# Robotic press brake bending cell

## Who needs it
Workshops of rail operators and power utilities bend cabinets, panels and covers in small batches. Lifting the sheets takes two people and injures backs. These workshops buy by tender and accept a cell against its stated figures.

## What it must do
- Take a blank, find its position, bend all its edges and change its hold on the sheet, with nobody touching it.
- Blanks: up to 2,000 × 1,000 mm and 100 kg, oiled.
- Hold safety factor of 3: 100 kg level, 20 kg upright.
- Press: 2,500 kN over 4,000 mm of tool length, for several set-ups side by side. The delivered tools must make a 2,000 mm bend.
- Gauged flanges: 50 to 600 mm.
- Bend line at least 2,000 mm above the floor, so that deep flanges hang free. Setters must still reach the tools.
- Handling payload: 350 kg at the tool face, gripper included.

## Limits
- Standing equipment within 10 × 7.5 m of floor.
- Hall height 4.5 m.
- Total mass 22 t at most.
- Two shifts a day, indoors, with oil and scale dust.

## Must fit
- Tool face: ISO 9409-1-160-11-M12.
- Punches with the European 13 mm tang.
- 400 V three-phase supply; air at 6 bar.
- Wearing parts from catalogues, so that spares can be tendered too.

## Safety
- Press to EN 12622, cell to ISO 10218-2.

## Volume
- 150 cells a year. Processes and suppliers are open.

**Design reasoning**

## What the sheet and the bend line ask

Two load cases size the cell: 350 kg at full stretch, and 2,500 kN spread over 4,000 mm, or 625 N/mm. I put the die's top at 2,200 mm. The gripper's cups sit 680 mm beyond the wrist centre, so the wrist works 2,880 mm up.

| Choice | Taken | Weighed | Why it loses |
|---|---|---|---|
| Handling | Six-axis arm on a floor track | Fixed arm | At 2,880 mm the wrist reaches 2.9 m. The bed's ends need √(2.0² + 2.5²) = 3.2 m |
| | | Gantry | A blank's far edge rises to at least 2.9 m; a mast with 1.6 m of stroke fills the 4.5 m before the beam is counted |
| Forearm drive | Crank and tie rod from the shoulder | Motor at the elbow | The shoulder drive would carry 12.5 + 10 = 22.5 kN·m |
| Wrist motors | Above the elbow | At the wrist | 40 kg × 9.81 × 1.8 m adds 0.7 kN·m |
| Press frame | Two C-plates, 3,390 mm apart | Closed frame, 4,000 mm clear | The ram would sag (4.06/3.45)⁴ = 1.9 times as much |
| Plinths | Welded, ribbed webs, 0.85 t each | Concrete, 2.1 t each | Total mass would be 22.2 t |

## An arm that carries its weight at 1.2 m

The lower arm is 1,200 mm long. The forearm is 1,800 mm long and offset by 360 mm. With at least 20° between their directions, the wrist reaches 3,327 mm from the first axis.

The linkage keeps the forearm's moment off J2. Estimated masses at the elbow are 350 kg of payload, 550 kg of forearm and wrist, and half of the lower arm's 330 kg. That makes 1,065 × 9.81 × 1.2 = 12.5 kN·m.

| Axis | Ratio | Need, kN·m | Motor, rated, before losses | Reducer, rated |
|---|---|---|---|---|
| J1 | 168 | 4.9 for 37°/s² at full stretch | 8.1 | 4.9 |
| J2 | 316 | 12.5 | 15.2 | 11.8 |
| J3 | 316 | 10 | 15.2 | 11.8 |
| J4 | 139 | 1.1 | 2.0 | 1.96 |
| J5 | 146 | 1.1 | 2.1 | 1.6 |
| J6 | 117 | 0.5 | 1.7 | 1.08 |

At 85% efficiency J2's motor gives 47 of its 48 N·m. Its 72 N·m brake holds the arm 1.8 times over.

The tie rod works hardest at full stretch, where it stands only 14° off the crank's line: 10 / (0.8 × sin 14°) = 52 kN. Its slimmest section, about 4,000 mm², sees 13 MPa. Pairs of taper roller bearings carry both rod ends and the elbow; shims set their preload.

Two concentric tubes turn J5 and J6 through the forearm. Bevel gears and toothed belts lead on to their reducers. The forearm is aluminium, as iron would weigh 2.6 times as much out there.

## A track that must also pull down

Stretched sideways, the arm tips the carriage with about 27 kN·m. Over rails 1,170 mm apart that is 23 kN, more than the 18 kN of weight on each rail. The far rail is pulled upwards, so plain rollers would lift. Six size 45 profile blocks hold both ways.

A 25-tooth, module 4 pinion drives along a rack of four joined catalogue lengths: 48 N·m × 10 / 0.05 m = 9.6 kN before losses. The moving 3.6 t need 7.2 kN for 2 m/s². At 1 m/s they carry 1.8 kJ, and two dampers at each end take 2.4 kJ with the drive off.

## Twelve cups on oiled sheet

Twelve 110 mm cups at 60% vacuum pull 12 × 9,503 mm² × 0.06 MPa = 6.8 kN. That is 7 times a level 100 kg sheet. With friction of 0.1 on oil, a 20 kg upright sheet is held 3.5 times; 80 mm cups would hold it only 1.8 times.

The squaring table tilts 4° each way, so blanks roll on balls into a corner of two fences. A four-post stand lets the arm put a sheet down and take it again elsewhere.

## Keeping 2,500 kN in line

Each 280 mm cylinder needs 20.3 MPa for its 1,250 kN. It stands in its frame's plane and thrusts up against a welded nose, 100 × 200 mm, at 63 MPa. The thrust is 80 mm off the cylinder's axis; eight M20 screws take that couple, with up to 79 kN on each.

Each frame is 60 mm thick and 1,450 mm deep behind the throat. Tension and bending make 14 + 67 = 81 MPa there. I estimate about 210 MPa in the corner radii, still to be tested.

At full load the 965 mm high ram and the 850 mm bed each bend by about 1.5 mm, shear included. A wedge crowning table makes that up. The back gauge's fingers travel from 40 to 670 mm behind the bend line.

## Materials and processes at 150 a year

| Family | Material | Process | What it asks of the shape |
|---|---|---|---|
| Base, turret, arm links, wrist's tilt housing | Ductile iron | Sand casting, milling | 1.2° draft, cores, about 4 mm left on milled faces |
| Forearm, wrist body, side cover | Aluminium A356 | Sand casting, milling | The same |
| Spur gears | 16MnCr5 | Hobbing, case hardening, grinding | Plain blanks, keyed or splined |
| Drive tubes, tool flange | C45 | Toothing, turning | Hob run-out behind splines |
| Pins, cross shafts | 42CrMo4 | Turning, grinding | Shoulders on the pins, keyseats in the shafts |
| Press frames, bed, ram | S355 | Flame cutting, sawing, welding | Flat plates, seams away from fillets |
| Track, plinths, stations | S235 | Sawing, laser, welding | Stock sections |
| Covers, hoods, guards | S235 sheet | Laser, bending | Inside radius of 1.5 thicknesses |
| Gripper | 6061-T6 | Sawing, laser, turning | Straight bars, through holes |

Servos, reducers, bearings, belts, rails, rack, cylinders, pump, gauge axes, finger tips, tools and controls are bought from catalogues.

## Lines through turning joints

A drag chain of 200 mm radius feeds the carriage. The arm's harness rises through a 90 mm bore on J1's axis, then follows the lower arm. Gripper air and signals loop to the back of J4, run through a 17 mm bore inside the drive tubes, and end at a rotary union under the tool face.

## Building and servicing it

The track is welded first, then rack, rails and carriage go on. J1's reducer and the base are fitted to the turret from below. Shoulder drives, linkage and wrist motors follow. The wrist is built on the bench with the forearm, and both go on together, the drive tubes' splines sliding into their wheels. The finished arm is lowered onto the carriage. The press and the stations come last.

In service, nine screws open the belt cover, and eccentric rollers tension the belts. Threaded holes let screws draw the linkage pins.

## Check against the brief

| Target | Verdict |
|---|---|
| All edges bent, hold changed, untouched | To be tested. A 90° bend tilts the sheet by 45°. Held from above, a sheet 1,000 mm deep would put the wrist at 0.62 × cos 45° − 0.68 × sin 45° = −0.04 m, inside the ram. The arm must take such a sheet from below at the regrip stand, or let go while it bends. From below, cups 668 mm across must pass between the stand's arms, which leave 670 mm; its inner posts must move in by 30 mm, for 16 mm on each side |
| Blanks of 2,000 × 1,000 mm | Met: 2,605 × 1,075 mm inside the fences |
| 100 kg level, 20 kg upright, factor 3 | Met by calculation, gripped centrally: 7 times level, 3.5 times upright. Lifted while still at the table's tilt of 4° each way, 100 kg asks for 0.98 kN against falling and 0.97 kN against sliding, and is held 3.5 times too. At 12° and 15°, 80 mm cups would have only 0.8 against sliding, and the sheet would slip. At a bend's 45° the cups hold 100 kg from below only 0.1 × (6.8 + 0.69) / 0.69 = 1.1 times against sliding, so how the arm levels it before lifting it out has to be worked out. Rolling at 4° to be tested |
| 2,500 kN, 4,000 mm | Force and length met, with 2 × 1,250 kN on a 4,000 mm table; fatigue of frame corners and welds to be tested |
| 2,000 mm bend | Length met: the punches join to 2,820 mm. Thickness missed: a full-size 100 kg blank is 100 / (2 × 7,850) m = 6.4 mm thick and needs an opening of about 8 × 6.4 = 51 mm, not 24 mm. A wider die must be added, and the ram's stroke checked over it. A 4,000 mm bend needs more segments |
| Flanges of 50 to 600 mm | Depth met between the uprights: 40 to 670 mm. Sheet that reaches past them stops at 400 mm, in the throat, so deep flanges belong at the long punch. Of the four fingers, two stand behind the long punch, 600 mm apart, so a 1,000 mm edge meets both there; three fingers, 1,600 and 1,380 mm apart, would give it at most one. At each short punch an edge meets one finger, and the arm must keep it square: to be tested |
| Bend line 2,000 mm up, within reach | Height met, 2,200 mm. Reach missed: the top step is at 883 mm but 0.7 m in front of the tools. The steps must roll up to the bed and lock there, so that no one leans out over the gap; their castors, lock, start interlock and parking place have to be worked out, and reach from there tested. The cell must start only once they are parked out of the arm's way, as handrails at 0.88 + 1.1 = 1.98 m would catch flanges that hang to 1.6 m |
| 350 kg payload | Not shown yet, and with 0.1 m less reach: at 350 kg the controller holds the lower arm at least 25° above level, where J2's reducer takes 12.5 × cos 25° = 11.3 of its 11.8 kN·m. With the arm level it would be 7% over rated torque, though within its peak. The 4% in hand rests on estimated masses and leaves out the tie rod's share, so the arm must be weighed, and the 25° raised if need be, before it lifts 350 kg. The payload chart keeps the load's centre within about 100 mm of the tool face, where J5 takes 1.1 + 0.34 = 1.4 of its 1.6 kN·m |
| 10 × 7.5 m | Met without the fence: about 8.7 × 6.2 m. The fence must stand within the 10 × 7.5 m too |
| 4.5 m height | Met for the press, 4.03 m, and the raised empty gripper, about 4.3 m. Missed with a sheet: the corner of a 2,000 × 1,000 mm one could rise to 3.47 + √(0.68² + 1.0² + 0.5²) = 4.8 m, so the safe axis limits must cap its height too |
| 22 t | Met by estimate: 19.7 t, which leaves 2.3 t for the fence, the handrails and the wider die |
| Two shifts, oil and dust | Covers and seals are in place; life of cables, belts and rails to be tested |
| Tool face, tang, supplies | Met: eleven M12 threads on a 160 mm circle, a 13 mm tang, 400 V drives and pump, ejectors on 6 bar |
| Wearing parts from catalogues | Missed for the spur gears, the splined drive tubes and the belt pulleys, which are made to drawing. Reducers, bearings, belts, seals, cups and dampers are catalogue parts. So are the rack, which in one piece would be made to drawing, and the screwed tips that take the wear off the gauge's fingers. Could gears, tubes and pulleys, one of them bored 45 mm for J5's input, be tendered from drawings? |
| EN 12622, ISO 10218-2 | Missed so far: no perimeter fence, and no handrail on the steps. Laser guards, side guards and holding valves are in place. An interlocked fence, safe axis limits that keep arm and sheet inside it, and handrails must be added. The arm's stopping distances with a 100 kg sheet, which set those limits, the gates for blanks, parts and setters, and the cups' hold when air or power fails have to be worked out |

Two economies remain. The rail seats aren't milled after welding, so the rails may need shims. The pump delivers 18.8 kW at full pressure from an 18.5 kW motor, which at 85% efficiency must give 22 kW; its duty has to be worked out, or a larger motor taken.

For the buyer: the model that follows doesn't have the fence, the rolling steps, their handrails, the regrip stand's wider bays or the wider die yet. The first three and the axis limits hold up the cell's release; the bays, the die, the tests and your word on spares made to drawing must be in by acceptance.

design.py (build123d, millimetres) builds the pieces and their assembly, and ends with product, the parts list, where each made piece names the folder of its shop programs. Its other words: bodies: what moves as one, the first standing still; joins: how the copies of a body hold; joints: a tree, each at 0 in the pose drawn; after: joints that move first; stops: copies that meet at the end of a range; loops: pins that close a linkage; couples: gears, screws, belts and cables; order: each copy with the way it comes from, and how far; show: about six seconds of the product at work; stands: false if it is held, hung or bolted down; mounted: what a wall, door or bench holds; flexes: a piece that bends as the hinge; carries: the load of its use; yearly: how many are made in a year; spec: the ratings, loads, sizes and flows of such a product; drives: what moves each axis; tools: tool points with their payload; harnesses: wires and cables with their ends, holds and runs, cut to length; tolerances: datums, sizes and fits that matter, by piece. Part 1 of 6:

FILE: design.py
"""Press brake bending cell: a six-axis parallelogram arm on a floor track, its vacuum gripper, the press and its stations."""

import math
from collections import defaultdict, namedtuple
from contextlib import contextmanager
from functools import cache

from build123d import *


# ---------------------------------------------------------------- axes
# A link's own frame has x along the link, y across it in the arm's plane and z along its joint axes, toward the chain tray.
SHOULDER_OUT, SHOULDER_HIGH = 300, 1320
ARM_LENGTH, CRANK_LENGTH = 1200, 800
FOREARM_OFFSET, FOREARM_LENGTH, FLANGE_OUT = 360, 1800, 300
ARM_ANGLE, FOREARM_ANGLE, TAIL_ANGLE = 36, -37, 186
TRAVEL = (-25, 3475)
DRAFT = 1.2

X, Y, Z = Vector(1, 0, 0), Vector(0, 1, 0), Vector(0, 0, 1)
PITCH = {3: 0.5, 4: 0.7, 5: 0.8, 6: 1, 8: 1.25, 10: 1.5, 12: 1.75, 16: 2, 20: 2.5}
TAP_DRILL = {3: 2.5, 4: 3.3, 5: 4.2, 6: 5, 8: 6.8, 10: 8.5, 12: 10.2, 16: 14, 20: 17.5}
CLEARANCE = {3: 3.4, 4: 4.5, 5: 5.5, 6: 6.6, 8: 9, 10: 11, 12: 13.5, 16: 17.5, 20: 22}
COUNTERBORE = {5: 10, 6: 11, 8: 15, 10: 18, 12: 20, 16: 26, 20: 36}
CAP_HEAD = {3: (5.5, 2.5), 4: (7, 3), 5: (8.5, 4), 6: (10, 5), 8: (13, 6), 10: (16, 8), 12: (18, 10), 16: (24, 14), 20: (30, 17)}
KEYS = {20: (6, 2.8), 22: (6, 2.8), 35: (10, 3.3), 40: (12, 3.3), 45: (8, 3.3), 100: (12, 3.3), 130: (12, 3.3)}  # shaft: width, depth in the hub (DIN 6885)

# ---------------------------------------------------------------- features
# kind: "tap" (blind), "tap through", "clear" (for a screw of size d, whose head lies at the spot, sink below the face), "drill", "ream" or "ream blind".
Holes = namedtuple("Holes", "kind d spots way depth sink", defaults=[0])
# A milled ring from r0 to r1, rising from its floor at `at`. wall: "bore" if its outer side fits; mouth: the height of its lead-in.
Seat = namedtuple("Seat", "at up r0 r1 height wall mouth", defaults=[None, 0])
LEAD_IN, CUP_PRESS = 0.8, 0.025  # the second: what the radius of a taper roller bearing's seat stands under size
O_RINGS = {"J1 reducer": 456, "Shoulder reducer": 405, "J6 reducer": 190, "Main servo": 122, "Wrist servo": 115}  # the flange that it seals: its bore
O_RING_CORD, O_RING_GROOVE, O_RING_STRETCH = 3.55, (5, 2.7), 0.25  # squeezed by 24% in a groove that it fills to 73%


def ring_groove(flange, at, up):
    """The groove for a flange's O-ring, in the face at `at`."""
    wide, deep = O_RING_GROOVE
    r = O_RINGS[flange] / 2 + O_RING_STRETCH
    return Seat(Vector(at) - up * deep, up, r, r + wide, deep)


def polar(r, degrees, x=0, y=0):
    return x + r * math.cos(math.radians(degrees)), y + r * math.sin(math.radians(degrees))


def circle(r, count, at=(0, 0, 0), axis=Z, start=None):
    """Evenly spaced spots about an axis, half a step off the first direction unless start is given."""
    u, v = (X, Y) if abs(axis.Z) else (Y, Z) if abs(axis.X) else (Z, X)
    first = 180 / count if start is None else start
    return [Vector(at) + u * a + v * b for a, b in (polar(r, first + 360 * k / count) for k in range(count))]


def grid(xs, ys, zs):
    return [Vector(x, y, z) for x in xs for y in ys for z in zs]


def row(count, pitch, middle=0):
    return [middle + pitch * (k - (count - 1) / 2) for k in range(count)]


def both_sides(points):
    """An outline from its upper half."""
    return [(p[0], -p[1], *p[2:]) for p in points] + [p for p in points[::-1] if p[1]]


def oblong(x0, y0, x1, y1, r=0):
    return [(x0, y0, r), (x1, y0, r), (x1, y1, r), (x0, y1, r)]


def outline(points, plane=Plane.XY, lofted=False):
    """The face inside corners (x, y) or rounded corners (x, y, radius); a loft's corners are cubic curves."""
    if sum(a[0] * b[1] - a[1] * b[0] for a, b in zip(points, [*points[1:], points[0]])) < 0:
        points = points[::-1]
    corners, edges = [], []
    for before, p, after in zip([points[-1], *points], points, [*points[1:], points[0]]):
        at = Vector(p[0], p[1])
        if len(p) < 3 or not p[2]:
            corners.append([at])
            continue
        a, b = ((Vector(q[0], q[1]) - at).normalized() for q in (before, after))
        half = math.acos(a.dot(b)) / 2
        run = p[2] / math.tan(half)
        pull = run - 4 / 3 * p[2] * math.tan((math.pi / 2 - half) / 2)
        between = [at + a * pull, at + b * pull] if lofted else [at + (a + b).normalized() * (p[2] / math.sin(half) - p[2])]
        corners.append([at + a * run, *between, at + b * run])
    for corner, following in zip(corners, [*corners[1:], corners[0]]):
        if len(corner) > 1:
            edges.append((Edge.make_bezier if lofted else Edge.make_three_point_arc)(*corner))
        if (corner[-1] - following[0]).length > 1e-5:
            edges.append(Edge.make_line(corner[-1], following[0]))
    return plane * Face(Wire(edges))


def section(profile):
    """The half section (radius, z) of a round piece."""
    return outline(profile, Plane.XZ)


def drum(r, at, way, length):
    return Solid.make_cylinder(r, length, Plane(Vector(at), z_dir=way))


def cone(r0, r1, at, way, length):
    return Solid.make_cone(r0, r1, length, Plane(Vector(at), z_dir=way))


def block(x0, x1, y0, y1, z0, z1):
    return Solid.make_box(x1 - x0, y1 - y0, z1 - z0, Plane((x0, y0, z0)))


def slab(face, above, below, edge=0):
    """A cast boss or wall: the face drawn both ways from the parting with draft, its outer edges rounded."""
    with BuildPart() as part:
        if below:
            extrude(face, below, taper=DRAFT)
            mirror(about=Plane.XY.offset(face.center().Z), mode=Mode.REPLACE)
        if above:
            extrude(face, above, taper=DRAFT)
        if edge:
            ends = part.faces().sort_by(Axis.Z)
            fillet([e for f, amount in ((ends[-1], above), (ends[0], below)) if amount for e in f.edges()], edge)
    return part.part


def barrel(r, at, above, below, edge):
    """A round cast boss across the parting."""
    lean = math.tan(math.radians(DRAFT))
    profile = [(0, -below), (r - below * lean, -below, edge), (r, 0), (r - above * lean, above, edge), (0, above)]
    return Solid.revolve(section(profile), 360, Axis.Z).moved(Pos(*at) * Rot(0, 0, 100))


def sections(rows, count=16, plane=Plane.XY, draft=DRAFT):
    """Loft sections, closer toward the ends, through rows (x, y0, y1, half width, corner radius at y0, at y1), drafted from z = 0."""
    rates = [[(v - u) / (b[0] - a[0]) for u, v in zip(a, b)] for a, b in zip(rows, rows[1:])]
    slopes = [rates[0], *([2 * p * q / (p + q) if p * q > 0 else 0 for p, q in zip(a, b)] for a, b in zip(rates, rates[1:])), rates[-1]]
    faces = []
    for i in range(count):
        x = rows[0][0] + (rows[-1][0] - rows[0][0]) * math.sin(math.pi / 2 * i / (count - 1)) ** 2
        k = min(sum(r[0] <= x for r in rows), len(rows) - 1) - 1
        h = rows[k + 1][0] - rows[k][0]
        t = (x - rows[k][0]) / h
        _, y0, y1, half, r0, r1 = ((1 + 2 * t) * (1 - t) ** 2 * a + t * (1 - t) ** 2 * h * p + t * t * (3 - 2 * t) * b + t * t * (t - 1) * h * q
                                   for a, b, p, q in zip(rows[k], rows[k + 1], slopes[k], slopes[k + 1]))
        lean = half * math.tan(math.radians(draft))
        corners = [(y0, 0), (y0 + lean, -half, r0), (y1 - lean, -half, r1), (y1, 0), (y1 - lean, half, r1), (y0 + lean, half, r0)]
        faces.append(plane * outline(corners, Plane.YZ.offset(x), lofted=True))
    return faces


def body(rows, count=16, plane=Plane.XY):
    with BuildPart() as part:
        loft(sections(rows, count, plane))
    return part.part


def prism(points, z0, z1, plane=Plane.XY):
    return Solid.extrude(outline(points, plane.offset(z0)), plane.z_dir * (z1 - z0))


def drill_depth(holes):
    """How deep the full diameter of the drill goes."""
    return holes.depth + (3 * PITCH[holes.d] if holes.kind == "tap" else 0)


def ream_drill(d):
    return d - (0.2 if d < 13 else 0.5)


def core_out(cores):
    """Takes a casting's cores out of the part that is being built."""
    for core in cores:
        add(core, clean=False, mode=Mode.SUBTRACT)


def drill(patterns):
    """Puts hole patterns into the part that is being built."""
    room = []
    for holes in patterns:
        r, deep = (CLEARANCE[holes.d] if holes.kind == "clear" else holes.d) / 2, drill_depth(holes)
        mouth = [(0, -holes.sink - 1), (COUNTERBORE[holes.d] / 2, -holes.sink - 1), (COUNTERBORE[holes.d] / 2, 0), (r, 0)] if holes.sink else [(0, -1), (r, -1)]
        core = TAP_DRILL[holes.d] / 2 if holes.kind == "tap" else 0
        end = [(r, holes.depth), (core, holes.depth), (core, deep), (0, deep + 0.6 * core)] if core else [(r, deep + 1), (0, deep + 1)]
        if holes.kind == "ream blind":
            core = ream_drill(holes.d) / 2
            end = [(r, deep), (core, deep), (0, deep + 0.6 * core)]
        tool = Solid.revolve(section(mouth + end), 360, Axis.Z)
        room += [Plane(spot, z_dir=holes.way) * tool for spot in holes.spots]
    add(room, clean=False, mode=Mode.SUBTRACT)


def mill(seats):
    """Cuts faces, then bores, into the part that is being built."""
    room = {None: [], "bore": []}
    for at, up, r0, r1, height, wall, mouth in seats:
        inner, outer = [(r0, height), (r0, 0)], [(r1, 0), (r1, height)]
        if wall == "bore" and mouth:
            outer = [(r1, 0), (r1, mouth - LEAD_IN), (r1 + LEAD_IN, mouth), (r1, mouth + LEAD_IN), (r1, height + 1)]
            inner[0] = (r0, height + 1)
        room[wall].append(Plane(Vector(at), z_dir=up) * Solid.revolve(section(inner + outer), 360, Axis.Z))
    for cuts in filter(None, room.values()):
        add(cuts, clean=False, mode=Mode.SUBTRACT)


def keyway(shaft, z0, z1, play=0):
    """The key's room in a hub; with play, the key that stands on a bought shaft."""
    width, depth = KEYS[shaft]
    return block(shaft / 2 - 2.5, shaft / 2 + depth - play, -width / 2, width / 2, z0, z1)


def involute(module, teeth, backlash, angle=20, tip=1, root=1.25, steps=4):
    """Points up one flank, as (radius, degrees from the tooth's middle)."""
    pitch = module * teeth / 2
    base, low, high = pitch * math.cos(math.radians(angle)), pitch - root * module, pitch + tip * module
    roll = lambda r: math.tan(a := math.acos(min(base / r, 1))) - a
    half = (math.pi * module / 2 - backlash) / (2 * pitch) + roll(pitch)
    first = max(base, low + 0.25 * module)
    flank = [(r, math.degrees(half - roll(r))) for r in (first + (high - first) * k / steps for k in range(steps + 1))]
    return [(low, flank[0][1] + math.degrees(0.12 * module / low)), *flank]


def gear_outline(module, teeth):
    """Involute teeth of 20 degrees, the first on +x."""
    foot, *flank = involute(module, teeth, BACKLASH * module, tip=1.1, steps=2)
    edges = []
    for k in range(teeth):
        at = lambda p, side, step=0: Vector(*polar(p[0], 360 * (k + step) / teeth + side * p[1]))
        edges += [Edge.make_line(at(foot, -1), at(flank[0], -1)), Edge.make_three_point_arc(*(at(p, -1) for p in flank)),
                  Edge.make_line(at(flank[-1], -1), at(flank[-1], 1)), Edge.make_three_point_arc(*(at(p, 1) for p in flank[::-1])),
                  Edge.make_line(at(flank[0], 1), at(foot, 1)), Edge.make_line(at(foot, 1), at(foot, -1, 1))]
    return Face(Wire(edges))


def spline_corners(d, hub=False):
    """An involute spline of module 1 on a shaft of diameter d, or its hub."""
    flank = involute(1, d - 2, -0.14 if hub else 0.06, tip=1.1, root=1 if hub else 1.25, steps=2)
    return [polar(r, 360 * k / (d - 2) + side * a) for k in range(d - 2) for side, points in ((-1, flank), (1, flank[::-1])) for r, a in points]


def chamfered(profile):
    """A turned outline from corners (radius, z) or chamfered corners (radius, z, chamfer)."""
    points = []
    for before, p, after in zip([profile[-1], *profile], profile, [*profile[1:], profile[0]]):
        points += [tuple(a + (b - a) * p[2] / math.dist(p[:2], q[:2]) for a, b in zip(p[:2], q)) for q in (before, after)] if len(p) > 2 else [p]
    return points


def turned(profile):
    return section(chamfered(profile))


def sleeve(r0, r1, z0, z1, edge=0.5):
    return [(r0, z0, edge), (r1, z0, edge), (r1, z1, edge), (r0, z1, edge)] if r0 else [(0, z0), (r1, z0, edge), (r1, z1, edge), (0, z1)]


# A flat plate on z = 0; a sheet bent along x, whose middle follows the path (y, z); a sawn length along z, its top end cut to a slope in x and y.
Plate = namedtuple("Plate", "corners thick holes windows", defaults=[(), ()])
Folded = namedtuple("Folded", "path thick length holes windows", defaults=[(), ()])
Sawn = namedtuple("Sawn", "wide high wall length holes slope", defaults=[(), None])


def plate(sizes):
    """Adds a cut plate to the part that is being built."""
    extrude(outline(sizes.corners), sizes.thick)
    for window in sizes.windows:
        extrude(outline(window), sizes.thick, mode=Mode.SUBTRACT)
    if sizes.holes:
        drill(sizes.holes)


def folded(sizes):
    """Adds a bent sheet; the inside radius is one and a half thicknesses. A window is (leg, corners in x and along that leg)."""
    path, t = [Vector(*p) for p in sizes.path], sizes.thick
    ways = [(b - a).normalized() for a, b in zip(path, path[1:])]
    sides = {1: [], -1: []}
    for p, a, b in zip(path, [ways[0], *ways], [*ways, ways[-1]]):
        turn = a.cross(b).Z
        for side, points in sides.items():
            q = p + Z.cross(a + b) * (side * t / 2 / (1 + a.dot(b)))
            points.append((q.X, q.Y, 0 if abs(turn) < 1e-6 else t * (1.5 if turn * side > 0 else 2.5)))
    extrude(outline(sides[1] + sides[-1][::-1], Plane.YZ), sizes.length, dir=X)
    for leg, corners in sizes.windows:
        on = Plane((0, path[leg].X, path[leg].Y), x_dir=X, z_dir=(0, -ways[leg].Y, ways[leg].X))
        extrude(outline(corners, on), t, both=True, mode=Mode.SUBTRACT)
    if sizes.holes:
        drill(sizes.holes)


def sawn(sizes):
    """Adds a length of box section, or of flat bar if it has no wall."""
    x, y, wall = sizes.wide / 2, sizes.high / 2, sizes.wall
    length = sizes.length + (sizes.wide if sizes.slope else 0)
    extrude(outline(oblong(-x, -y, x, y, 2 * wall)), length)
    if wall:
        extrude(outline(oblong(wall - x, wall - y, x - wall, y - wall, wall)), length, mode=Mode.SUBTRACT)
    if sizes.slope:
        split(bisect_by=Plane((0, 0, sizes.length), z_dir=(-sizes.slope[0], -sizes.slope[1], 1)), keep=Keep.BOTTOM)
    if sizes.holes:
        drill(sizes.holes)


BACKLASH = 0.06  # of the module, on each gear
UPRIGHT = Plane((0, 0, 0), x_dir=Y, z_dir=-Z)  # a loft that rises along y

# ---------------------------------------------------------------- base (z: height above the floor)
CARRIAGE_TOP, BASE_PARTING, BASE_TOP, J1_SEAT, TURRET_SEAT = 270, 275, 500, 450, 595
BASE_FOOT = oblong(-345, -465, 480, 465, 40)
BASE_BOX = both_sides([(-330, 300, 30), (-250, 403, 20), (130, 403, 16), (155, 345, 16), (462, 140, 20)])
BASE_ROOM = both_sides([(-304, 290, 20), (-238, 376, 20), (112, 376, 20), (134, 327, 20), (436, 126, 20)])
BASE_EDGE, BASE_DECK, PANEL_FACE, PANEL_AT = 477, 420, -398, (-60, 385)
PANEL_SCREWS = [(x, z) for x in (-155, 0, 155) for z in (-60, 60)]
J1_CARRIER_R, J1_CARRIER_BOLTS, CABLE_TUBE_R = 195, (165, 12), 50
BASE_BOLTS = Holes("clear", 20, grid((-290, 250), (-425, 425), [303]) + grid([420], (-425, -270, 270, 425), [303]), -Z, 33, 2)
BASE_DOWELS = Holes("ream blind", 16, grid([335], (-425, 425), [BASE_PARTING]), Z, 15.5)
BASE_CARRIER_BOLTS = Holes("clear", 16, circle(*J1_CARRIER_BOLTS, (0, 0, BASE_DECK)), Z, J1_SEAT - BASE_DECK)
BASE_PLUG_WAY = Vector(-205, 307, 0).normalized()
BASE_PLUGS = Holes("tap through", 20, [Vector(x, -345 + (x - 155) * 205 / 307, 345) + BASE_PLUG_WAY * 0.9 for x in (225, 320)], BASE_PLUG_WAY, 27)
BASE_CLAMP = Holes("tap", 8, [Vector(0, -130, BASE_DECK - 4)], Z, 14)
BASE_EARTH = Holes("tap", 8, [Vector(-190, -360, BASE_TOP)], -Z, 16)
BASE_HOLES = [BASE_BOLTS, BASE_DOWELS, BASE_CARRIER_BOLTS, BASE_PLUGS, BASE_CLAMP, BASE_EARTH,
              Holes("tap", 6, [Vector(PANEL_AT[0] + x, PANEL_FACE, PANEL_AT[1] + z) for x, z in PANEL_SCREWS], Y, 14)]
BASE_FIXTURE = Holes("drill", 9, grid((-200, 180), (-440, 440), [305]), -Z, 30)  # the fixture's screws
BASE_SEATS = [*(Seat((p.X, p.Y, CARRIAGE_TOP), -Z, 0, 42, 4) for p in BASE_BOLTS.spots), Seat((0, 0, BASE_DECK), -Z, 146, 184, 4),
              Seat((0, 0, J1_SEAT), Z, 40, J1_CARRIER_R, 8, "bore", 8), Seat((0, 0, BASE_DECK - 5), Z, 40, CABLE_TUBE_R, 35, "bore", 35)]


@cache
def base_skin():
    with BuildPart() as part:
        add(slab(outline(BASE_FOOT, Plane.XY.offset(BASE_PARTING)), 30, 0, 5))
        add(slab(outline(BASE_BOX, Plane.XY.offset(BASE_PARTING)), BASE_TOP - BASE_PARTING, 0, 8))
        revolve(section([(0, 490), (296, 490), (295, 528, 4), (286, 532, 4), (284, 588, 4), (0, 588)]), Axis.Z)
        revolve(section([(0, J1_SEAT + 4), (190, J1_SEAT + 4), (191, J1_SEAT + 8), (264, J1_SEAT + 8, 8), (268, 600), (0, 600)]), Axis.Z, mode=Mode.SUBTRACT)
        add([cone(38, 36, (p.X, p.Y, BASE_PARTING), -Z, 9) for p in BASE_BOLTS.spots])
    return part.part


@cache
def base_cores():
    x, z = PANEL_AT
    with BuildPart() as part:
        extrude(outline(BASE_ROOM, Plane.XY.offset(230)), BASE_TOP - 24 - 230)
        fillet(part.faces().sort_by(Axis.Z)[-1].edges(), 10)
        revolve(section([(0, BASE_DECK - 4), (190, BASE_DECK - 4), (215, 432), (286, 432, 12), (288, 500), (0, 500)]), Axis.Z, mode=Mode.SUBTRACT)
        add(drum(CABLE_TUBE_R - 4, (0, 0, 400), Z, 90))
        extrude(outline(oblong(x - 142, z - 48, x + 142, z + 48, 10), Plane.XZ.offset(360)), 50)
        add(block(x - 172, x + 172, -425, PANEL_FACE, 305, BASE_TOP + 10))
    return [part.part]


@cache
def make_base():
    with BuildPart() as part:
        add(base_skin())
        core_out(base_cores())
        split(bisect_by=Plane.YZ.offset(BASE_EDGE), keep=Keep.BOTTOM)
        mill(BASE_SEATS)
        drill([*BASE_HOLES, BASE_FIXTURE])
    return part.part


# ---------------------------------------------------------------- turret (y: height above the floor)
TURRET_ROWS = [(715, -335, 312, 292, 60, 280), (790, -325, 335, 290, 45, 280), (870, -288, 366, 288, 36, 276), (1000, -206, 408, 286, 32, 190),
               (1090, -150, 432, 284, 30, 90), (1200, -80, 450, 283, 30, 40), (1320, -4, 450, 282, 30, 30), (1450, 84, 420, 281, 30, 30)]
TURRET_ROOM = [(714, -262, 293, 258, 200, 246), (790, -292, 313, 262, 40, 250), (870, -258, 338, 262, 20, 248), (1000, -176, 380, 260, 20, 164),
               (1090, -120, 404, 258, 20, 66), (1200, -50, 420, 257, 20, 20), (1320, 26, 420, 256, 20, 20)]
SHELF = [(-180, 604, 12), (-640, 604, 20), (-790, 690, 20), (-940, 690, 10), (-940, 748, 10), (-180, 748, 12)]
SHELF_POCKETS = [oblong(-400, 626, -190, 712, 10), oblong(-505, 626, -425, 712, 10), [(-530, 626, 10), (-530, 706, 10), (-770, 706, 6), (-632, 626, 10)]]
SHELF_GROOVES = row(3, 95, -780)
REAR_STOP = [(-612, 730, 8), (-602, 872, 14), (-530, 884, 14), (-450, 812, 20), (-300, 812, 8), (-300, 730, 8)]
FRONT_STOP = [(330, 985), (450, 1020, 120), (690, 1120, 12), (680, 1172, 8), (380, 1172)]
TURRET_SLOT = [(-400, 816), (0, 816), (300, 960), (720, 960), (720, 1620), (-400, 1620)]
TURRET_WINDOW = [(-150, 765, 12), (130, 765, 20), (130, 865, 30), (-60, 865, 60)]
HUB_R, CHEEK_IN, CHEEK_SEAT, CHEEK_OUT = 264, 140, 250, 292
SHOULDER = (SHOULDER_OUT, SHOULDER_HIGH)
HUB_TOP = SHOULDER_HIGH + HUB_R - 4
HUB_PAD = oblong(SHOULDER_OUT - 60, 1500, SHOULDER_OUT + 60, HUB_TOP + 14, 6)  # the turret stands on it to be bored
J1_CASE_R, J1_CASE_BOLTS, J1_MOTOR_SEAT = 226, (243, 16), 710
J1_MODULE, J1_TEETH = 3, (24, 86)
J1_CENTRES = J1_MODULE * sum(J1_TEETH) / 2
J2_CASE_R, J2_CASE_BOLTS, J2_CARRIER_R, J2_CARRIER_BOLTS = 195, (220, 24), 160, (125, 12)
MAIN_PILOT_R, MAIN_BOLTS = 57.15, (100, 4)  # the 180 mm servo flange
FRONT_BUFFER, REAR_BUFFER = (645, 1168, -260), (-385, 808, 0)
TURRET_POST = Holes("tap", 8, grid([-125], [J1_MOTOR_SEAT], (-20, 20)), -Y, 16)
TURRET_PLUGS = Holes("tap through", 8, grid([-180], [J1_MOTOR_SEAT + 4], (-70, 70)), -Y, 34)  # the J1 gears' grease inlet and outlet
TURRET_GROMMET = (-157, 818, 288)
TURRET_HOLES = [*(Holes("drill", 36, [Vector(*TURRET_GROMMET[:2], s * 290)], Z * -s, 30) for s in (1, -1)),
                Holes("tap", 16, circle(*J1_CASE_BOLTS, (0, TURRET_SEAT, 0), Y), Y, 34), TURRET_POST, TURRET_PLUGS,
                Holes("tap through", 12, circle(*MAIN_BOLTS, (J1_CENTRES, J1_MOTOR_SEAT, 0), Y), -Y, 30),
                *(Holes("tap", 12, circle(*J2_CASE_BOLTS, (*SHOULDER, s * CHEEK_SEAT)), Z * -s, 28) for s in (1, -1)),
                Holes("tap", 10, [Vector(FRONT_BUFFER), Vector(REAR_BUFFER)], -Y, 18)]
TURRET_FIXTURE = [Holes("drill", 9, grid((-920, -827), [748], (-160, 160)), -Y, 60),
                  Holes("drill", 9, grid((-360, -465, -570), (650, 690), [15]), -Z, 30)]  # the fixture's screws
BUFFER_SEATS = [Seat(at, Y, 0, 26, 4) for at in (FRONT_BUFFER, REAR_BUFFER)]
TURRET_SEATS = [Seat((0, TURRET_SEAT, 0), -Y, 214, 312, 5), Seat((0, 622, 0), -Y, 206, J1_CASE_R, 27, "bore", 27),
                Seat((J1_CENTRES, J1_MOTOR_SEAT, 0), Y, 46, 124, 4), Seat((J1_CENTRES, 679, 0), Y, 46, MAIN_PILOT_R, 31, "bore", 31),
                Seat((0, 698, 0), Y, 46, 60, 16, "bore", 16), Seat((-110, J1_MOTOR_SEAT, 0), Y, 0, 48, 4), ring_groove("Main servo", (J1_CENTRES, J1_MOTOR_SEAT, 0), Y),
                *(seat for s in (1, -1) for seat in (Seat((*SHOULDER, s * CHEEK_SEAT), Z * s, 186, 243, 4),
                                                     Seat((*SHOULDER, s * 204), Z * s, 186, J2_CASE_R, 46, "bore", 46)))]


@cache
def turret_skin():
    with BuildPart() as shelf:
        add(slab(outline(SHELF), 200, 200, 4))
        add([slab(outline(pocket, Plane.XY.offset(z)), *deep) for pocket in SHELF_POCKETS for z, deep in ((200, (0, 186)), (-200, (186, 0)))], mode=Mode.SUBTRACT)
        add(slab(outline(REAR_STOP), 26, 26, 6))
    with BuildPart() as part:
        loft(sections(TURRET_ROWS, 14, UPRIGHT))
        revolve(outline([(0, TURRET_SEAT - 4), (300, TURRET_SEAT - 4), (300, 640, 6), (287, 655, 6), (287, 760), (0, 760)]), Axis.Y)
        add(barrel(HUB_R + 4, SHOULDER, CHEEK_OUT, CHEEK_OUT, 8))
        add(slab(outline(HUB_PAD), 280, 280))
        add(shelf.part)
        add(slab(outline(FRONT_STOP), 0, 288))
    return part.part


@cache
def turret_cores():
    with BuildPart() as room:
        loft(sections(TURRET_ROOM, 12, UPRIGHT))
        add(drum(HUB_R - 22, (*SHOULDER, -300), Z, 600), mode=Mode.SUBTRACT)
        add([drum(HUB_R + 8, (*SHOULDER, s * 226), Z * s, 60) for s in (1, -1)], mode=Mode.SUBTRACT)
        add(prism(TURRET_SLOT, -CHEEK_IN, CHEEK_IN))
    with BuildPart() as gears:
        revolve(outline([(0, 540), (320, 540), (320, TURRET_SEAT - 4), (222, TURRET_SEAT - 4), (222, 618), (214, 618), (214, 645), (256, 652, 6),
                         (256, 680, 8), (54, 680), (54, 720), (0, 720)]), Axis.Y)
        add(drum(MAIN_PILOT_R - 4, (J1_CENTRES, 670, 0), Y, 50))
    half = [(0, 130), (200, 130), (200, 205), (191, 205), (191, CHEEK_SEAT + 4), (248, CHEEK_SEAT + 4, 3), (248, 330), (0, 330)]
    hubs = [Solid.revolve(section([(p[0], s * p[1], *p[2:]) for p in half]), 360, Axis.Z).moved(Pos(*SHOULDER)) for s in (1, -1)]
    beside_stop = block(438, 720, 960, 1180, -232, -130) - drum(HUB_R + 4, (*SHOULDER, -300), Z, 600)
    window = prism([(-z, y, r) for z, y, r in TURRET_WINDOW], -420, -230, Plane.ZY)
    grooves = [prism(oblong(x - 28, 728, x + 28, 790, 10), -205, 205) for x in SHELF_GROOVES]
    return [room.part, gears.part, *hubs, beside_stop, window, *grooves, block(SHOULDER_OUT - 90, SHOULDER_OUT + 90, HUB_TOP, HUB_TOP + 60, -310, 310)]


@cache
def make_turret():
    with BuildPart() as part:
        add(turret_skin())
        core_out(turret_cores())
        mill(TURRET_SEATS + BUFFER_SEATS)
        drill(TURRET_HOLES + TURRET_FIXTURE)
    return part.part


# ---------------------------------------------------------------- shoulder motor plate (z: out from the arm's plane)
PLATE_SEAT, PLATE_FACE, J2_MOTOR_SEAT = 280, 306, 345
SHOULDER_PLATE = [(53, 318), (112, 318, 6), (140, PLATE_SEAT + 8, 10), (186, PLATE_SEAT + 8), (191, PLATE_SEAT - 4), (245, PLATE_SEAT - 4), (244, PLATE_FACE, 4),
                  (202, PLATE_FACE, 6), (190, 322, 8), (150, 326, 8), (136, J2_MOTOR_SEAT + 4), (53, J2_MOTOR_SEAT + 4)]
SHOULDER_PLATE_BOLTS = Holes("clear", 12, circle(*J2_CASE_BOLTS, (0, 0, 297)), -Z, 17, 9)
SHOULDER_PLATE_PLUGS = Holes("tap through", 8, circle(120, 4, (0, 0, J2_MOTOR_SEAT), start=0), -Z, 42)  # grease inlets and outlets
SHOULDER_PLATE_HOLES = [SHOULDER_PLATE_BOLTS, Holes("tap through", 12, circle(*MAIN_BOLTS, (0, 0, J2_MOTOR_SEAT)), -Z, 27)]
SHOULDER_PLATE_SEATS = [Seat((0, 0, PLATE_SEAT), -Z, 184, 250, 4), Seat((0, 0, PLATE_SEAT + 7), -Z, 180, J2_CASE_R, 7, "bore", 7),
                        Seat((0, 0, J2_MOTOR_SEAT), Z, 46, 146, 4), Seat((0, 0, 317), Z, 46, MAIN_PILOT_R, 28, "bore", 28), ring_groove("Main servo", Z * J2_MOTOR_SEAT, Z)]


@cache
def shoulder_plate_skin():
    with BuildPart() as part:
        revolve(section(SHOULDER_PLATE), Axis.Z)
    return part.part


@cache
def make_shoulder_plate():
    with BuildPart() as part:
        add(shoulder_plate_skin())
        mill(SHOULDER_PLATE_SEATS)
        drill([*SHOULDER_PLATE_HOLES, SHOULDER_PLATE_PLUGS])
    return part.part


# ---------------------------------------------------------------- lower arm
ARM_ROWS = [(60, -198, 56, 112, 16, 16), (200, -285, 70, 118, 16, 12), (280, -312, 135, 130, 16, 10), (360, -325, 216, 162, 16, 10), (450, -338, 195, 200, 16, 12),
            (540, -343, 163, 215, 16, 14), (700, -325, 110, 215, 16, 16), (850, -275, 80, 215, 16, 16), (1000, -205, 76, 210, 16, 16),
            (1100, -150, 78, 206, 16, 16), (1200, -98, 80, 204, 16, 16)]
ARM_ROOM = [(150, -232, -90, 94, 14, 14), (262, -282, -42, 104, 14, 14), (360, -303, 6, 138, 14, 14), (450, -317, 48, 177, 14, 14), (540, -322, 46, 194, 14, 14), (700, -303, 30, 194, 14, 14),
            (795, -272, 20, 194, 14, 14)]
ARM_TROUGH = [(226, -38, 300, 102, 6, 6), (280, -12, 300, 104, 6, 6), (360, 28, 300, 130, 12, 12), (450, 70, 300, 156, 14, 14), (540, 68, 300, 158, 14, 14),
              (700, 52, 300, 158, 14, 14), (900, 34, 300, 158, 14, 14)]
HUB_DISC_R, HUB_IN, HUB_FACE = 215, 62, 120
FORK_ROOT, FORK_IN, FORK_OUT, EAR_R = 818, 160, 218, 112
ELBOW_PIN_R, ELBOW_PIN_SEAT, ELBOW_PIN_BOLTS = 55, 204, (73, 8)
ARM_WINDOW, ARM_WINDOW_FACE = (625, -115), 213
ARM_WINDOW_SCREWS = [(x, y) for x in (-62, 62) for y in (-22, 22)]
ARM_STOP_BOSS, ARM_STOP_SEAT, ARM_STOP = (345, -84), 190, (52, 90)  # the stop's diameter and length
ARM_STOP_BOLT = Holes("clear", 20, [Z * ARM_STOP[1]], -Z, ARM_STOP[1])
ARM_CABLE_WAYS = [(262, -120), (FORK_ROOT, -100)]
ARM_CLAMPS = [Holes("tap", 8, [Vector(190, -100, HUB_IN + 6)], Z, 14), Holes("tap", 8, [Vector(905, -100, -FORK_IN)], -Z, 14)]
ARM_HOLES = [Holes("tap", 20, circle(*J2_CARRIER_BOLTS, (0, 0, HUB_FACE)), -Z, 36), *ARM_CLAMPS, Holes("tap", 20, [Vector(*ARM_STOP_BOSS, -ARM_STOP_SEAT)], Z, 34),
             Holes("tap through", 6, [Vector(ARM_WINDOW[0] + x, ARM_WINDOW[1] + y, ARM_WINDOW_FACE) for x, y in ARM_WINDOW_SCREWS], -Z, 20)]
ARM_EAR_HOLES = [Holes("tap through", 8, circle(*ELBOW_PIN_BOLTS, (ARM_LENGTH, 0, s * ELBOW_PIN_SEAT)), Z * -s, ELBOW_PIN_SEAT - FORK_IN) for s in (1, -1)]
ARM_FIXTURE = [Holes("drill", 9, circle(60, 4, (0, 0, HUB_FACE - 26)), -Z, 26),
               *(Holes("drill", 9, grid([1030], (-110, 20), [s * 210]), Z * -s, 50) for s in (1, -1))]  # the fixture's screws
ARM_SEATS = [Seat((0, 0, HUB_FACE), Z, 84, J2_CARRIER_R, 5, "bore", 5), Seat((*ARM_STOP_BOSS, -ARM_STOP_SEAT), -Z, 0, 36, 3),
             *(seat for s in (1, -1) for seat in (Seat((ARM_LENGTH, 0, s * ELBOW_PIN_SEAT), Z * s, 44, 97, FORK_OUT - ELBOW_PIN_SEAT),
                                                  Seat((ARM_LENGTH, 0, s * (FORK_IN - 1)), Z * s, 44, ELBOW_PIN_R, 45, "bore", 45)))]


@cache
def lower_arm_skin():
    with BuildPart() as part:
        loft(sections(ARM_ROWS, 24))
        add(barrel(HUB_DISC_R, (0, 0), HUB_FACE + 5, 20, 6))
        add(cone(88, 94, (0, 0, HUB_FACE - 26), Z, 32), mode=Mode.SUBTRACT)
        add(barrel(EAR_R + 2, (ARM_LENGTH, 0), FORK_OUT, FORK_OUT, 6))
        add(cone(36, 32, (*ARM_STOP_BOSS, -100), -Z, ARM_STOP_SEAT - 97))
    return part.part


@cache
def lower_arm_cores():
    (x0, y0), (x1, y1) = ARM_CABLE_WAYS
    x, y = ARM_WINDOW
    with BuildPart() as room:
        loft(sections(ARM_ROOM, 12))
        add(drum(257, (0, 0, -150), Z, 300), mode=Mode.SUBTRACT)
        add([drum(52, (x0 + 20, y0, 0), -X, 150), drum(52, (x1 + 20, y1, 0), -X, 70)])
        add(prism(oblong(x - 50, y - 26, x + 50, y + 26, 20), 180, 230))
        add(prism(oblong(x - 78, y - 40, x + 78, y + 40, 26), ARM_WINDOW_FACE, 245))
    hub = Solid.revolve(section([(0, -135), (235, -135), (235, HUB_IN + 6, 12), (0, HUB_IN + 6)]), 360, Axis.Z).moved(Rot(0, 0, 180))
    fork = prism(oblong(FORK_ROOT, -FORK_IN, 1420, FORK_IN, 70), -160, 340, Plane.XZ)
    lightening = drum(42, (910, -25, -240), Z, 480)
    return [room.part, hub, body(ARM_TROUGH, 14), block(170, 240, 20, 140, -94, 60), fork, lightening, drum(ELBOW_PIN_R - 4, (ARM_LENGTH, 0, -245), Z, 490)]


@cache
def make_lower_arm():
    with BuildPart() as part:
        add(lower_arm_skin())
        core_out(lower_arm_cores())
        mill(ARM_SEATS)
        drill([*ARM_HOLES, *ARM_EAR_HOLES, *ARM_FIXTURE])
    return part.part


@cache
def make_arm_stop():
    with BuildPart() as part:
        extrude(Face(Wire.make_circle(ARM_STOP[0] / 2)), ARM_STOP[1])
        drill([ARM_STOP_BOLT])
    return part.part


# ---------------------------------------------------------------- crank and tie rod
CRANK_ROWS = [(100, -132, 132, 88, 10, 10), (300, -114, 114, 88, 10, 10), (500, -97, 97, 87, 10, 10), (680, -84, 84, 86, 10, 10), (800, -88, 88, 86, 10, 10)]
JAW_IN, JAW_OUT, ROD_PIN_R, ROD_PIN_BOLTS = 45, 88, 31, (56, 6)
CRANK_GAP = [(150, -170), (930, -170), (930, 130), (700, 130), (690, 52, 20), (150, 92)]
CRANK_FIXTURE = [Holes("drill", 9, [-p for p in ARM_FIXTURE[0].spots], Z, 26), *(Holes("drill", 9, grid([650], (-40, 30), [s * 87]), Z * -s, 42) for s in (1, -1))]
CRANK_HOLES = [Holes("tap", 20, circle(*J2_CARRIER_BOLTS, (0, 0, -HUB_FACE)), Z, 36)]


def jaw_holes(at):
    return [Holes("tap through", 8, circle(*ROD_PIN_BOLTS, (*at, s * JAW_OUT)), Z * -s, JAW_OUT - JAW_IN) for s in (1, -1)]


def jaw_seats(at):
    return [seat for s in (1, -1) for seat in (Seat((*at, s * JAW_OUT), Z * s, 22, 72, 4), Seat((*at, s * (JAW_IN - 1)), Z * s, 22, ROD_PIN_R, 44, "bore", 44))]


CRANK_SEATS = [Seat((0, 0, -HUB_FACE), -Z, 84, J2_CARRIER_R, 5, "bore", 5), *jaw_seats((CRANK_LENGTH, 0))]


@cache
def crank_skin():
    with BuildPart() as part:
        loft(sections(CRANK_ROWS, 8))
        add(barrel(HUB_DISC_R, (0, 0), 20, HUB_FACE + 5, 6))
        add(cone(88, 94, (0, 0, 26 - HUB_FACE), -Z, 32), mode=Mode.SUBTRACT)
        add(barrel(102, (CRANK_LENGTH, 0), JAW_OUT + 4, JAW_OUT + 4, 8))
    return part.part


@cache
def crank_cores():
    hub = Solid.revolve(section([(0, 110), (250, 110), (250, -JAW_IN - 2, 12), (190, -JAW_IN - 2), (150, -HUB_IN - 6), (0, -HUB_IN - 6)]), 360, Axis.Z).moved(Rot(0, 0, 180))
    return [hub, prism(CRANK_GAP, -JAW_IN, JAW_IN), drum(ROD_PIN_R - 4, (CRANK_LENGTH, 0, -120), Z, 240)]


@cache
def make_crank():
    with BuildPart() as part:
        add(crank_skin())
        core_out(crank_cores())
        mill(CRANK_SEATS)
        drill([*CRANK_HOLES, *jaw_holes((CRANK_LENGTH, 0)), *CRANK_FIXTURE])
    return part.part


ROD_ROWS = [(0, -64, 64, 28, 10, 10), (130, -56, 56, 28, 10, 10), (380, -41, 41, 27, 10, 10), (600, -39, 39, 27, 10, 10), (820, -41, 41, 27, 10, 10),
            (1070, -56, 56, 28, 10, 10), (1200, -64, 64, 28, 10, 10)]
ROD_EYE, ROD_BEARING, ROD_BEARING_SEAT = 41, (50, 80, 20), 12  # taper roller bearing 32010
ROD_FIXTURE = Holes("drill", 9, grid((110, ARM_LENGTH - 110), [0], [28]), -Z, 56)  # the fixture's screws
ROD_SEATS = [seat for x in (0, ARM_LENGTH) for s in (1, -1) for seat in (
    Seat((x, 0, s * ROD_EYE), Z * s, 28, 78, 3), Seat((x, 0, s * ROD_BEARING_SEAT), Z * s, 28, ROD_BEARING[1] / 2 - CUP_PRESS, 29, "bore", 29))]


@cache
def tie_rod_skin():
    with BuildPart() as part:
        loft(sections(ROD_ROWS, 17))
        add([barrel(72, (x, 0), ROD_EYE + 3, ROD_EYE + 3, 6) for x in (0, ARM_LENGTH)])
    return part.part


def tie_rod_cores():
    return [drum(36, (x, 0, -70), Z, 140) for x in (0, ARM_LENGTH)]


@cache
def make_tie_rod():
    with BuildPart() as part:
        add(tie_rod_skin())
        core_out(tie_rod_cores())
        mill(ROD_SEATS)
        drill([ROD_FIXTURE])
    return part.part


# ---------------------------------------------------------------- elbow housing (origin on the elbow's axis, x along the forearm)
TAIL_TIP = polar(CRANK_LENGTH, TAIL_ANGLE)
ELBOW_ROWS = [(-796, -154, -12, 86, 12, 12), (-650, -112, 52, 92, 14, 16), (-500, -60, 112, 104, 16, 20), (-360, -14, 166, 122, 18, 22), (-250, 8, 198, 138, 18, 22),
              (-150, -14, 186, 146, 16, 18), (-50, -70, 160, 148, 14, 16), (50, -66, 166, 148, 14, 16), (130, 36, 212, 146, 24, 16), (212, 186, 290, 134, 30, 16)]
TAIL_ROOM = [(-665, -40, 26, 75, 10, 10), (-600, -56, 53, 79, 10, 10), (-500, -43, 95, 88, 10, 10), (-360, 3, 149, 106, 10, 10), (-250, 25, 176, 116, 10, 10), (-195, 24, 172, 90, 10, 10)]
ARCH = [(-322, 160, 10), (-195, 390, 420), (35, 545, 420), (220, 596, 14), (220, 505, 10), (55, 468, 300), (-148, 342, 360), (-238, 172, 10)]
MOTOR_BAY = [(-205, -140), (190, -140), (190, 75), (140, 75), (140, 150), (178, 180), (178, 300), (-125, 300), (-205, 200)]
TAIL_JAW = [(-900, -220), (-540, -220), (-540, -112), (-712, -38, 30), (-715, 60), (-900, 60)]  # clears the rod with the arms folded to 20 degrees
LUG_IN, LUG_OUT, ELBOW_BEARING, ELBOW_BEARING_SEAT = 98, 153, (90, 140, 32), 108  # taper roller bearing 32018
END_COVER = (130, 10)  # it closes each lug's bore toward the open motor bay, and keeps the bearing's grease in
RING_BACK, RING_FACE, RING_R, RING_BORE_R, RING_BOLTS = 185, 225, 215, 186, (200, 16)
JUNCTION_AT = (-450, 52, 106)
JUNCTION_SCREWS = [(x, y) for x in (-42, 42) for y in (-22, 22)]
ELBOW_CLAMP = Holes("tap", 8, [Vector(-125, 105, -LUG_IN)], -Z, 14)
ELBOW_HOLES = [ELBOW_CLAMP, Holes("tap", 10, circle(*RING_BOLTS, (RING_FACE, FOREARM_OFFSET, 0), X), -X, 22),
               Holes("tap through", 6, [Vector(JUNCTION_AT) + Vector(x, y) for x, y in JUNCTION_SCREWS], -Z, 20)]
ELBOW_FIXTURE = [Holes("drill", 9, [Vector(x, y, 36) for x, y in ((-235, 245), (-75, 425), (110, 522))], -Z, 72),
                 *(Holes("drill", 9, [Vector(-700, -95, s * 90)], Z * -s, 45) for s in (1, -1))]  # the fixture's screws
ELBOW_SEATS = [*jaw_seats(TAIL_TIP), Seat((RING_FACE, FOREARM_OFFSET, 0), X, 176, 222, 4), Seat((RING_BACK - 1, FOREARM_OFFSET, 0), X, 176, RING_BORE_R, 41, "bore", 41),
               *(seat for s in (1, -1) for seat in (Seat((0, 0, s * LUG_OUT), Z * s, 58, 108, 3),
                                                    Seat((0, 0, s * ELBOW_BEARING_SEAT), Z * s, 58, ELBOW_BEARING[1] / 2 - CUP_PRESS, 45, "bore", 45),
                                                    Seat((0, 0, s * (LUG_IN - 1)), Z * s, 54, END_COVER[0] / 2, 11, "bore", 11)))]


def about_j4(profile, seam):
    return Plane((0, FOREARM_OFFSET, 0), x_dir=seam.normalized(), z_dir=X) * Solid.revolve(section(profile), 360, Axis.Z)


@cache
def elbow_housing_skin():
    with BuildPart() as part:
        loft(sections(ELBOW_ROWS, 22, draft=2 * DRAFT))
        add(barrel(82, TAIL_TIP, JAW_OUT + 4, JAW_OUT + 4, 6))
        add(barrel(104, (0, 0), LUG_OUT + 3, LUG_OUT + 3, 2))
        add(about_j4([(60, RING_BACK - 14), (186, RING_BACK - 9), (RING_R, RING_BACK), (RING_R, RING_FACE + 6), (60, RING_FACE + 6)], Y + Z) & block(0, 300, 0, 700, 5 - RING_R, RING_R - 5))
        add(slab(outline(ARCH), 36, 36, 8))
    return part.part


@cache
def elbow_housing_cores():
    x, y, z = JUNCTION_AT
    ring = about_j4([(0, 150), (190, 150), (190, RING_BACK + 1), (182, RING_BACK + 1), (182, RING_FACE + 4), (225, RING_FACE + 4), (225, 270), (0, 270)], Y - Z)
    junction = drum(28, (x, y, 60), Z, 60) + prism(oblong(x - 54, y - 36, x + 54, y + 36, 10), z, 150)
    return [ring, body(TAIL_ROOM, 8) + prism(MOTOR_BAY, -LUG_IN, LUG_IN) + junction, prism(TAIL_JAW, -JAW_IN, JAW_IN),
            drum(END_COVER[0] / 2 - 4, (0, 0, -185), Z, 370), drum(ROD_PIN_R - 4, (*TAIL_TIP, -120), Z, 240)]


@cache
def make_elbow_housing():
    with BuildPart() as part:
        add(elbow_housing_skin())
        core_out(elbow_housing_cores())
        mill(ELBOW_SEATS)
        drill([*ELBOW_HOLES, *jaw_holes(TAIL_TIP), *ELBOW_FIXTURE])
    return part.part


# ---------------------------------------------------------------- forearm (x from the elbow, about J4's axis)
BELL_BACK, BELL_SEAT, WRIST_JOINT = 249, 328, 1130
J4_CASE_R, J4_CASE_BOLTS, WRIST_BOLTS, NOSE_FLANGE_R = 163, (177, 16), (85, 10), 66
FOREARM_SKIN = [(BELL_BACK - 4, 0), (BELL_BACK - 4, 215), (322, 215, 10), (334, 209, 10), (372, 207, 50), (505, 132, 330), (700, 122, 2000), (WRIST_JOINT + 4, 120), (WRIST_JOINT + 4, 0)]
FOREARM_ROOM = [(190, 0), (190, 225), (BELL_BACK - 4, 225), (BELL_BACK - 4, 196), (BELL_SEAT - 4, 196, 3), (BELL_SEAT - 4, 159), (384, 159, 40), (500, 117, 300), (700, 108, 2000),
                (WRIST_JOINT - 26, 106, 6), (WRIST_JOINT - 26, 62), (WRIST_JOINT + 4, 62), (WRIST_JOINT + 4, 130), (1190, 130), (1190, 0)]
FOREARM_PADS = (700, 1085)
BELL_BOLTS = Holes("clear", 10, circle(*J4_CASE_BOLTS, (352, 0, 0), X), -X, 352 - BELL_SEAT, 100)
FOREARM_WRIST_BOLTS = Holes("clear", 12, circle(*WRIST_BOLTS, (WRIST_JOINT - 22, 0, 0), X), X, 22)
FOREARM_HOLES = [BELL_BOLTS, Holes("drill", CLEARANCE[12], circle(*WRIST_BOLTS, (WRIST_JOINT, 0, 0), X), -X, 22)]
FOREARM_SEATS = [Seat((BELL_BACK, 0, 0), -X, 190, 220, 4), Seat((BELL_SEAT, 0, 0), -X, 150, 192, 4), Seat((366, 0, 0), -X, 150, J4_CASE_R, 38, "bore", 38),
                 Seat((WRIST_JOINT, 0, 0), X, 54, 126, 4), Seat((WRIST_JOINT - 27, 0, 0), X, 54, NOSE_FLANGE_R, 27, "bore", 27)]
FOREARM_BACK_FACE = Seat((WRIST_JOINT - 22, 0, 0), -X, 54, 97, 8)


@cache
def forearm_skin():
    with BuildPart() as part:
        revolve(outline(FOREARM_SKIN).rotate(Axis.X, 180), Axis.X)
        for x in FOREARM_PADS:
            revolve(outline([(x, 112), (x + 24, 112), (x + 21, 126, 3), (x, 127)]), Axis((x, 0, 0), Y))
    return part.part


def forearm_cores():
    return [Solid.revolve(outline(FOREARM_ROOM), 360, Axis.X)]


@cache
def make_forearm():
    with BuildPart() as part:
        add(forearm_skin())
        core_out(forearm_cores())
        mill([*FOREARM_SEATS, FOREARM_BACK_FACE])
        drill(FOREARM_HOLES)
    return part.part


# ---------------------------------------------------------------- wrist body and side cover (origin at the wrist centre)
WRIST_BACK, WRIST_FRONT = WRIST_JOINT - FOREARM_LENGTH, -235
SIDE_IN, WELL_FLOOR, COVER_SEAT, COVER_OUT = 125, 150, 195, 235
J5_APEX, J6_APEX = -432, -304  # where the cross shafts stand: belts of 1080 and 800 mm
WRIST_ROWS = [(WRIST_BACK - 6, -122, 122, 120, 117, 117), (-600, -122, 128, 121, 114, 100), (-520, -120, 146, 124, 100, 60), (-420, -118, 150, 127, 84, 40),
              (-320, -110, 150, 126, 84, 30), (WRIST_FRONT + 10, -78, 150, 112, 90, 30)]
WRIST_ROOM = [(WRIST_BACK + 26, -107, 107, 106, 102, 102), (-600, -108, 110, 107, 100, 90), (-520, -106, 126, 110, 86, 50), (-420, -104, 128, 113, 70, 30),
              (-320, -96, 128, 112, 72, 26), (-259, -76, 128, 103, 74, 24)]
SIDEWAYS = Plane((0, 0, 0), x_dir=X, z_dir=-Y)  # a loft that is parted through the joint axis
SIDE_ARM = both_sides([(-650, 62, 40), (-440, 146, 300), (158, 160, 154)])
SIDE_SLOPE = [(-680, 92), (-514, COVER_SEAT + 4), (180, COVER_SEAT + 4), (180, 240), (-680, 240)]
BELT_WELL = both_sides([(-496, 96, 30), (-430, 124, 200), (140, 141, 136)])
COVER_BACK = -514
COVER_SLOPE = [(-700, COVER_SEAT - 10), (COVER_BACK, COVER_SEAT - 10), (COVER_BACK + 1, COVER_SEAT + 8), (-425, COVER_OUT + 1), (-425, 260), (-700, 260)]
COVER_ROOM = both_sides([(-400, 126, 30), (140, 141, 136)])
COVER_SCREWS = [(149, 0), *((x, s * y) for x, y in ((75, 128), (-90, 145), (-260, 141), (-410, 135)) for s in (1, -1))]
J5_CASE_R, J5_CASE_BOLTS, J5_CARRIER_R, J5_CARRIER_BOLTS = 112, (124, 12), 85, (64, 8)
CARTRIDGE_R, CARTRIDGE_BOLTS, NOSE_R, NOSE_BOLTS, END_CAP_BOLTS = 44, (52.5, 4), 45, (56, 4), (37, 4)
WRIST_PLUG = (-560, 0, 146)
WRIST_CLAMP = Holes("tap", 8, [Vector(WRIST_FRONT + 4, 0, -62)], -X, 14)
TENSIONER_THREADS = Holes("tap", 8, grid([-230], (51.6, -48), [WELL_FLOOR]), -Z, 17)  # J5's belt, J6's belt
WRIST_HOLES = [WRIST_CLAMP, TENSIONER_THREADS, Holes("tap through", 20, [Vector(WRIST_PLUG)], -Z, 30),
               Holes("tap through", 12, circle(*WRIST_BOLTS, (WRIST_BACK, 0, 0), X), X, 26), Holes("tap", 6, circle(*NOSE_BOLTS, (WRIST_BACK, 0, 0), X), X, 14),
               Holes("tap", 6, circle(*END_CAP_BOLTS, (WRIST_FRONT, 0, 0), X), -X, 14),
               Holes("tap through", 10, circle(*J5_CASE_BOLTS, (0, 0, SIDE_IN)), Z, 29),
               Holes("tap", 6, [p for x in (J5_APEX, J6_APEX) for p in circle(*CARTRIDGE_BOLTS, (x, 0, WELL_FLOOR))], -Z, 14),
               Holes("tap", 6, [Vector(x, y, COVER_SEAT) for x, y in COVER_SCREWS], -Z, 14)]
WRIST_VENTS = Holes("drill", 9, grid([-180], (-105, -35, 35, 105), [WELL_FLOOR + 4]), -Z, 32)  # they air the belts, and take the fixture's screws
WRIST_SEATS = [Seat((WRIST_BACK, 0, 0), -X, 34, 128, 4), Seat((WRIST_BACK + 27, 0, 0), -X, 34, NOSE_R, 27, "bore", 27),
               Seat((WRIST_FRONT, 0, 0), X, 14, 48, 4), Seat((-253, 0, 0), X, 14, 27.5, 18, "bore", 18),
               Seat((0, 0, SIDE_IN), -Z, 100, 138, 3), Seat((0, 0, WELL_FLOOR + 5), -Z, 100, J5_CASE_R, 30, "bore", 30),
               *(seat for x in (J5_APEX, J6_APEX) for seat in (Seat((x, 0, WELL_FLOOR), Z, 32, 61, 4), Seat((x, 0, 124), Z, 32, CARTRIDGE_R, 26, "bore", 26))),
               *(Seat(at, Z, 0, 18, 4) for at in TENSIONER_THREADS.spots), Seat(WRIST_PLUG, Z, 0, 38, 48)]


@cache
def wrist_body_skin():
    with BuildPart() as flare:
        extrude(outline(SIDE_ARM, Plane.XY.offset(168)), 125, taper=12)
        mirror(about=Plane.XY.offset(168), mode=Mode.REPLACE)
    with BuildPart() as part:
        loft(sections(WRIST_ROWS, 10, SIDEWAYS))
        extrude(outline(SIDE_ARM, Plane.XY.offset(168)), 34)
        add(flare.part)
    return part.part

@cache
def wrist_body_cores():
    with BuildPart() as room:
        loft(sections(WRIST_ROOM, 8, SIDEWAYS))
        add([drum(NOSE_R - 4, (WRIST_BACK + 40, 0, 0), -X, 60), drum(135, (WRIST_BACK - 4, 0, 0), -X, 40), drum(23.5, (-270, 0, 0), X, 50)])
        add([drum(CARTRIDGE_R - 4, (x, 0, 110), Z, 50) for x in (J5_APEX, J6_APEX)])
    with BuildPart() as well:
        extrude(outline(BELT_WELL, Plane.XY.offset(WELL_FLOOR + 4)), 60)
        add(prism(SIDE_SLOPE, -175, 175, Plane.XZ))
    throat = prism([(WRIST_FRONT + 4, -135), (180, -135), (180, SIDE_IN - 3), (WRIST_FRONT + 4, SIDE_IN - 3, 16)], -175, 175, Plane.XZ)
    return [room.part, well.part, throat + drum(J5_CASE_R - 4, (0, 0, 100), Z, 60)]


@cache
def make_wrist_body():
    with BuildPart() as part:
        add(wrist_body_skin())
        core_out(wrist_body_cores())
        split(bisect_by=Plane.XY.offset(COVER_SEAT), keep=Keep.BOTTOM)
        mill(WRIST_SEATS)
        drill([*WRIST_HOLES, WRIST_VENTS])
    return part.part


COVER_BOLTS = Holes("clear", 6, [Vector(x, y, COVER_SEAT + 30) for x, y in COVER_SCREWS], -Z, 30, 10)


@cache
def side_cover_skin():
    with BuildPart() as part:
        add(slab(outline(SIDE_ARM, Plane.XY.offset(COVER_SEAT - 3)), COVER_OUT - COVER_SEAT + 3, 0, 7))
        add(prism(COVER_SLOPE, -175, 175, Plane.XZ), mode=Mode.SUBTRACT)
    return part.part


def side_cover_cores():
    return [slab(outline(COVER_ROOM, Plane.XY.offset(COVER_SEAT - 30)), COVER_OUT - COVER_SEAT + 24, 0, 4)]


@cache
def make_side_cover():
    with BuildPart() as part:
        add(side_cover_skin())
        core_out(side_cover_cores())
        split(bisect_by=Plane.XY.offset(COVER_SEAT), keep=Keep.TOP)
        drill([COVER_BOLTS])
    return part.part


# ---------------------------------------------------------------- tilt housing (origin at the wrist centre, x along J6)
TILT_R, TILT_SEAT, TILT_FLOOR, TILT_CAP_SEAT, J6_SEAT = 120, 66, 52, -74, 245
J6_CASE_R, J6_CASE_BOLTS, J6_CARRIER_R, J6_CARRIER_BOLTS, TILT_CAP_BOLTS = 92, (106, 12), 78, (62, 8), (86, 6)
TILT_BOLTS = Holes("clear", 12, circle(*J5_CARRIER_BOLTS, (0, 0, TILT_FLOOR)), Z, TILT_SEAT - TILT_FLOOR)
TILT_HOLES = [TILT_BOLTS, Holes("tap", 6, circle(*TILT_CAP_BOLTS, (0, 0, TILT_CAP_SEAT)), Z, 13),
              Holes("tap", 8, circle(*J6_CASE_BOLTS, (J6_SEAT, 0, 0), X), -X, 18), Holes("tap", 6, circle(*CARTRIDGE_BOLTS, (WELL_FLOOR, 0, 0), X), -X, 14)]
TILT_SEATS = [Seat((0, 0, TILT_SEAT), Z, 36, J5_CARRIER_R, 5, "bore", 5), Seat((0, 0, TILT_CAP_SEAT), -Z, 66, 97, 4),
              Seat((0, 0, -49), -Z, 66, 78, 25, "bore", 25),
              Seat((J6_SEAT, 0, 0), X, 80, 126, 4), Seat((178, 0, 0), X, 58, J6_CASE_R, 67, "bore", 67),
              Seat((WELL_FLOOR, 0, 0), X, 32, 61, 4), Seat((127, 0, 0), X, 32, CARTRIDGE_R, 23, "bore", 23)]
TILT_BACK_FACE = Seat((0, 0, TILT_FLOOR), -Z, 36, 75, 5)


@cache
def tilt_housing_skin():
    with BuildPart() as part:
        revolve(outline([(-TILT_R, 0), (-TILT_R, TILT_R, TILT_R), (J6_SEAT + 4, TILT_R), (J6_SEAT + 4, 0)]), Axis.X)
    return part.part
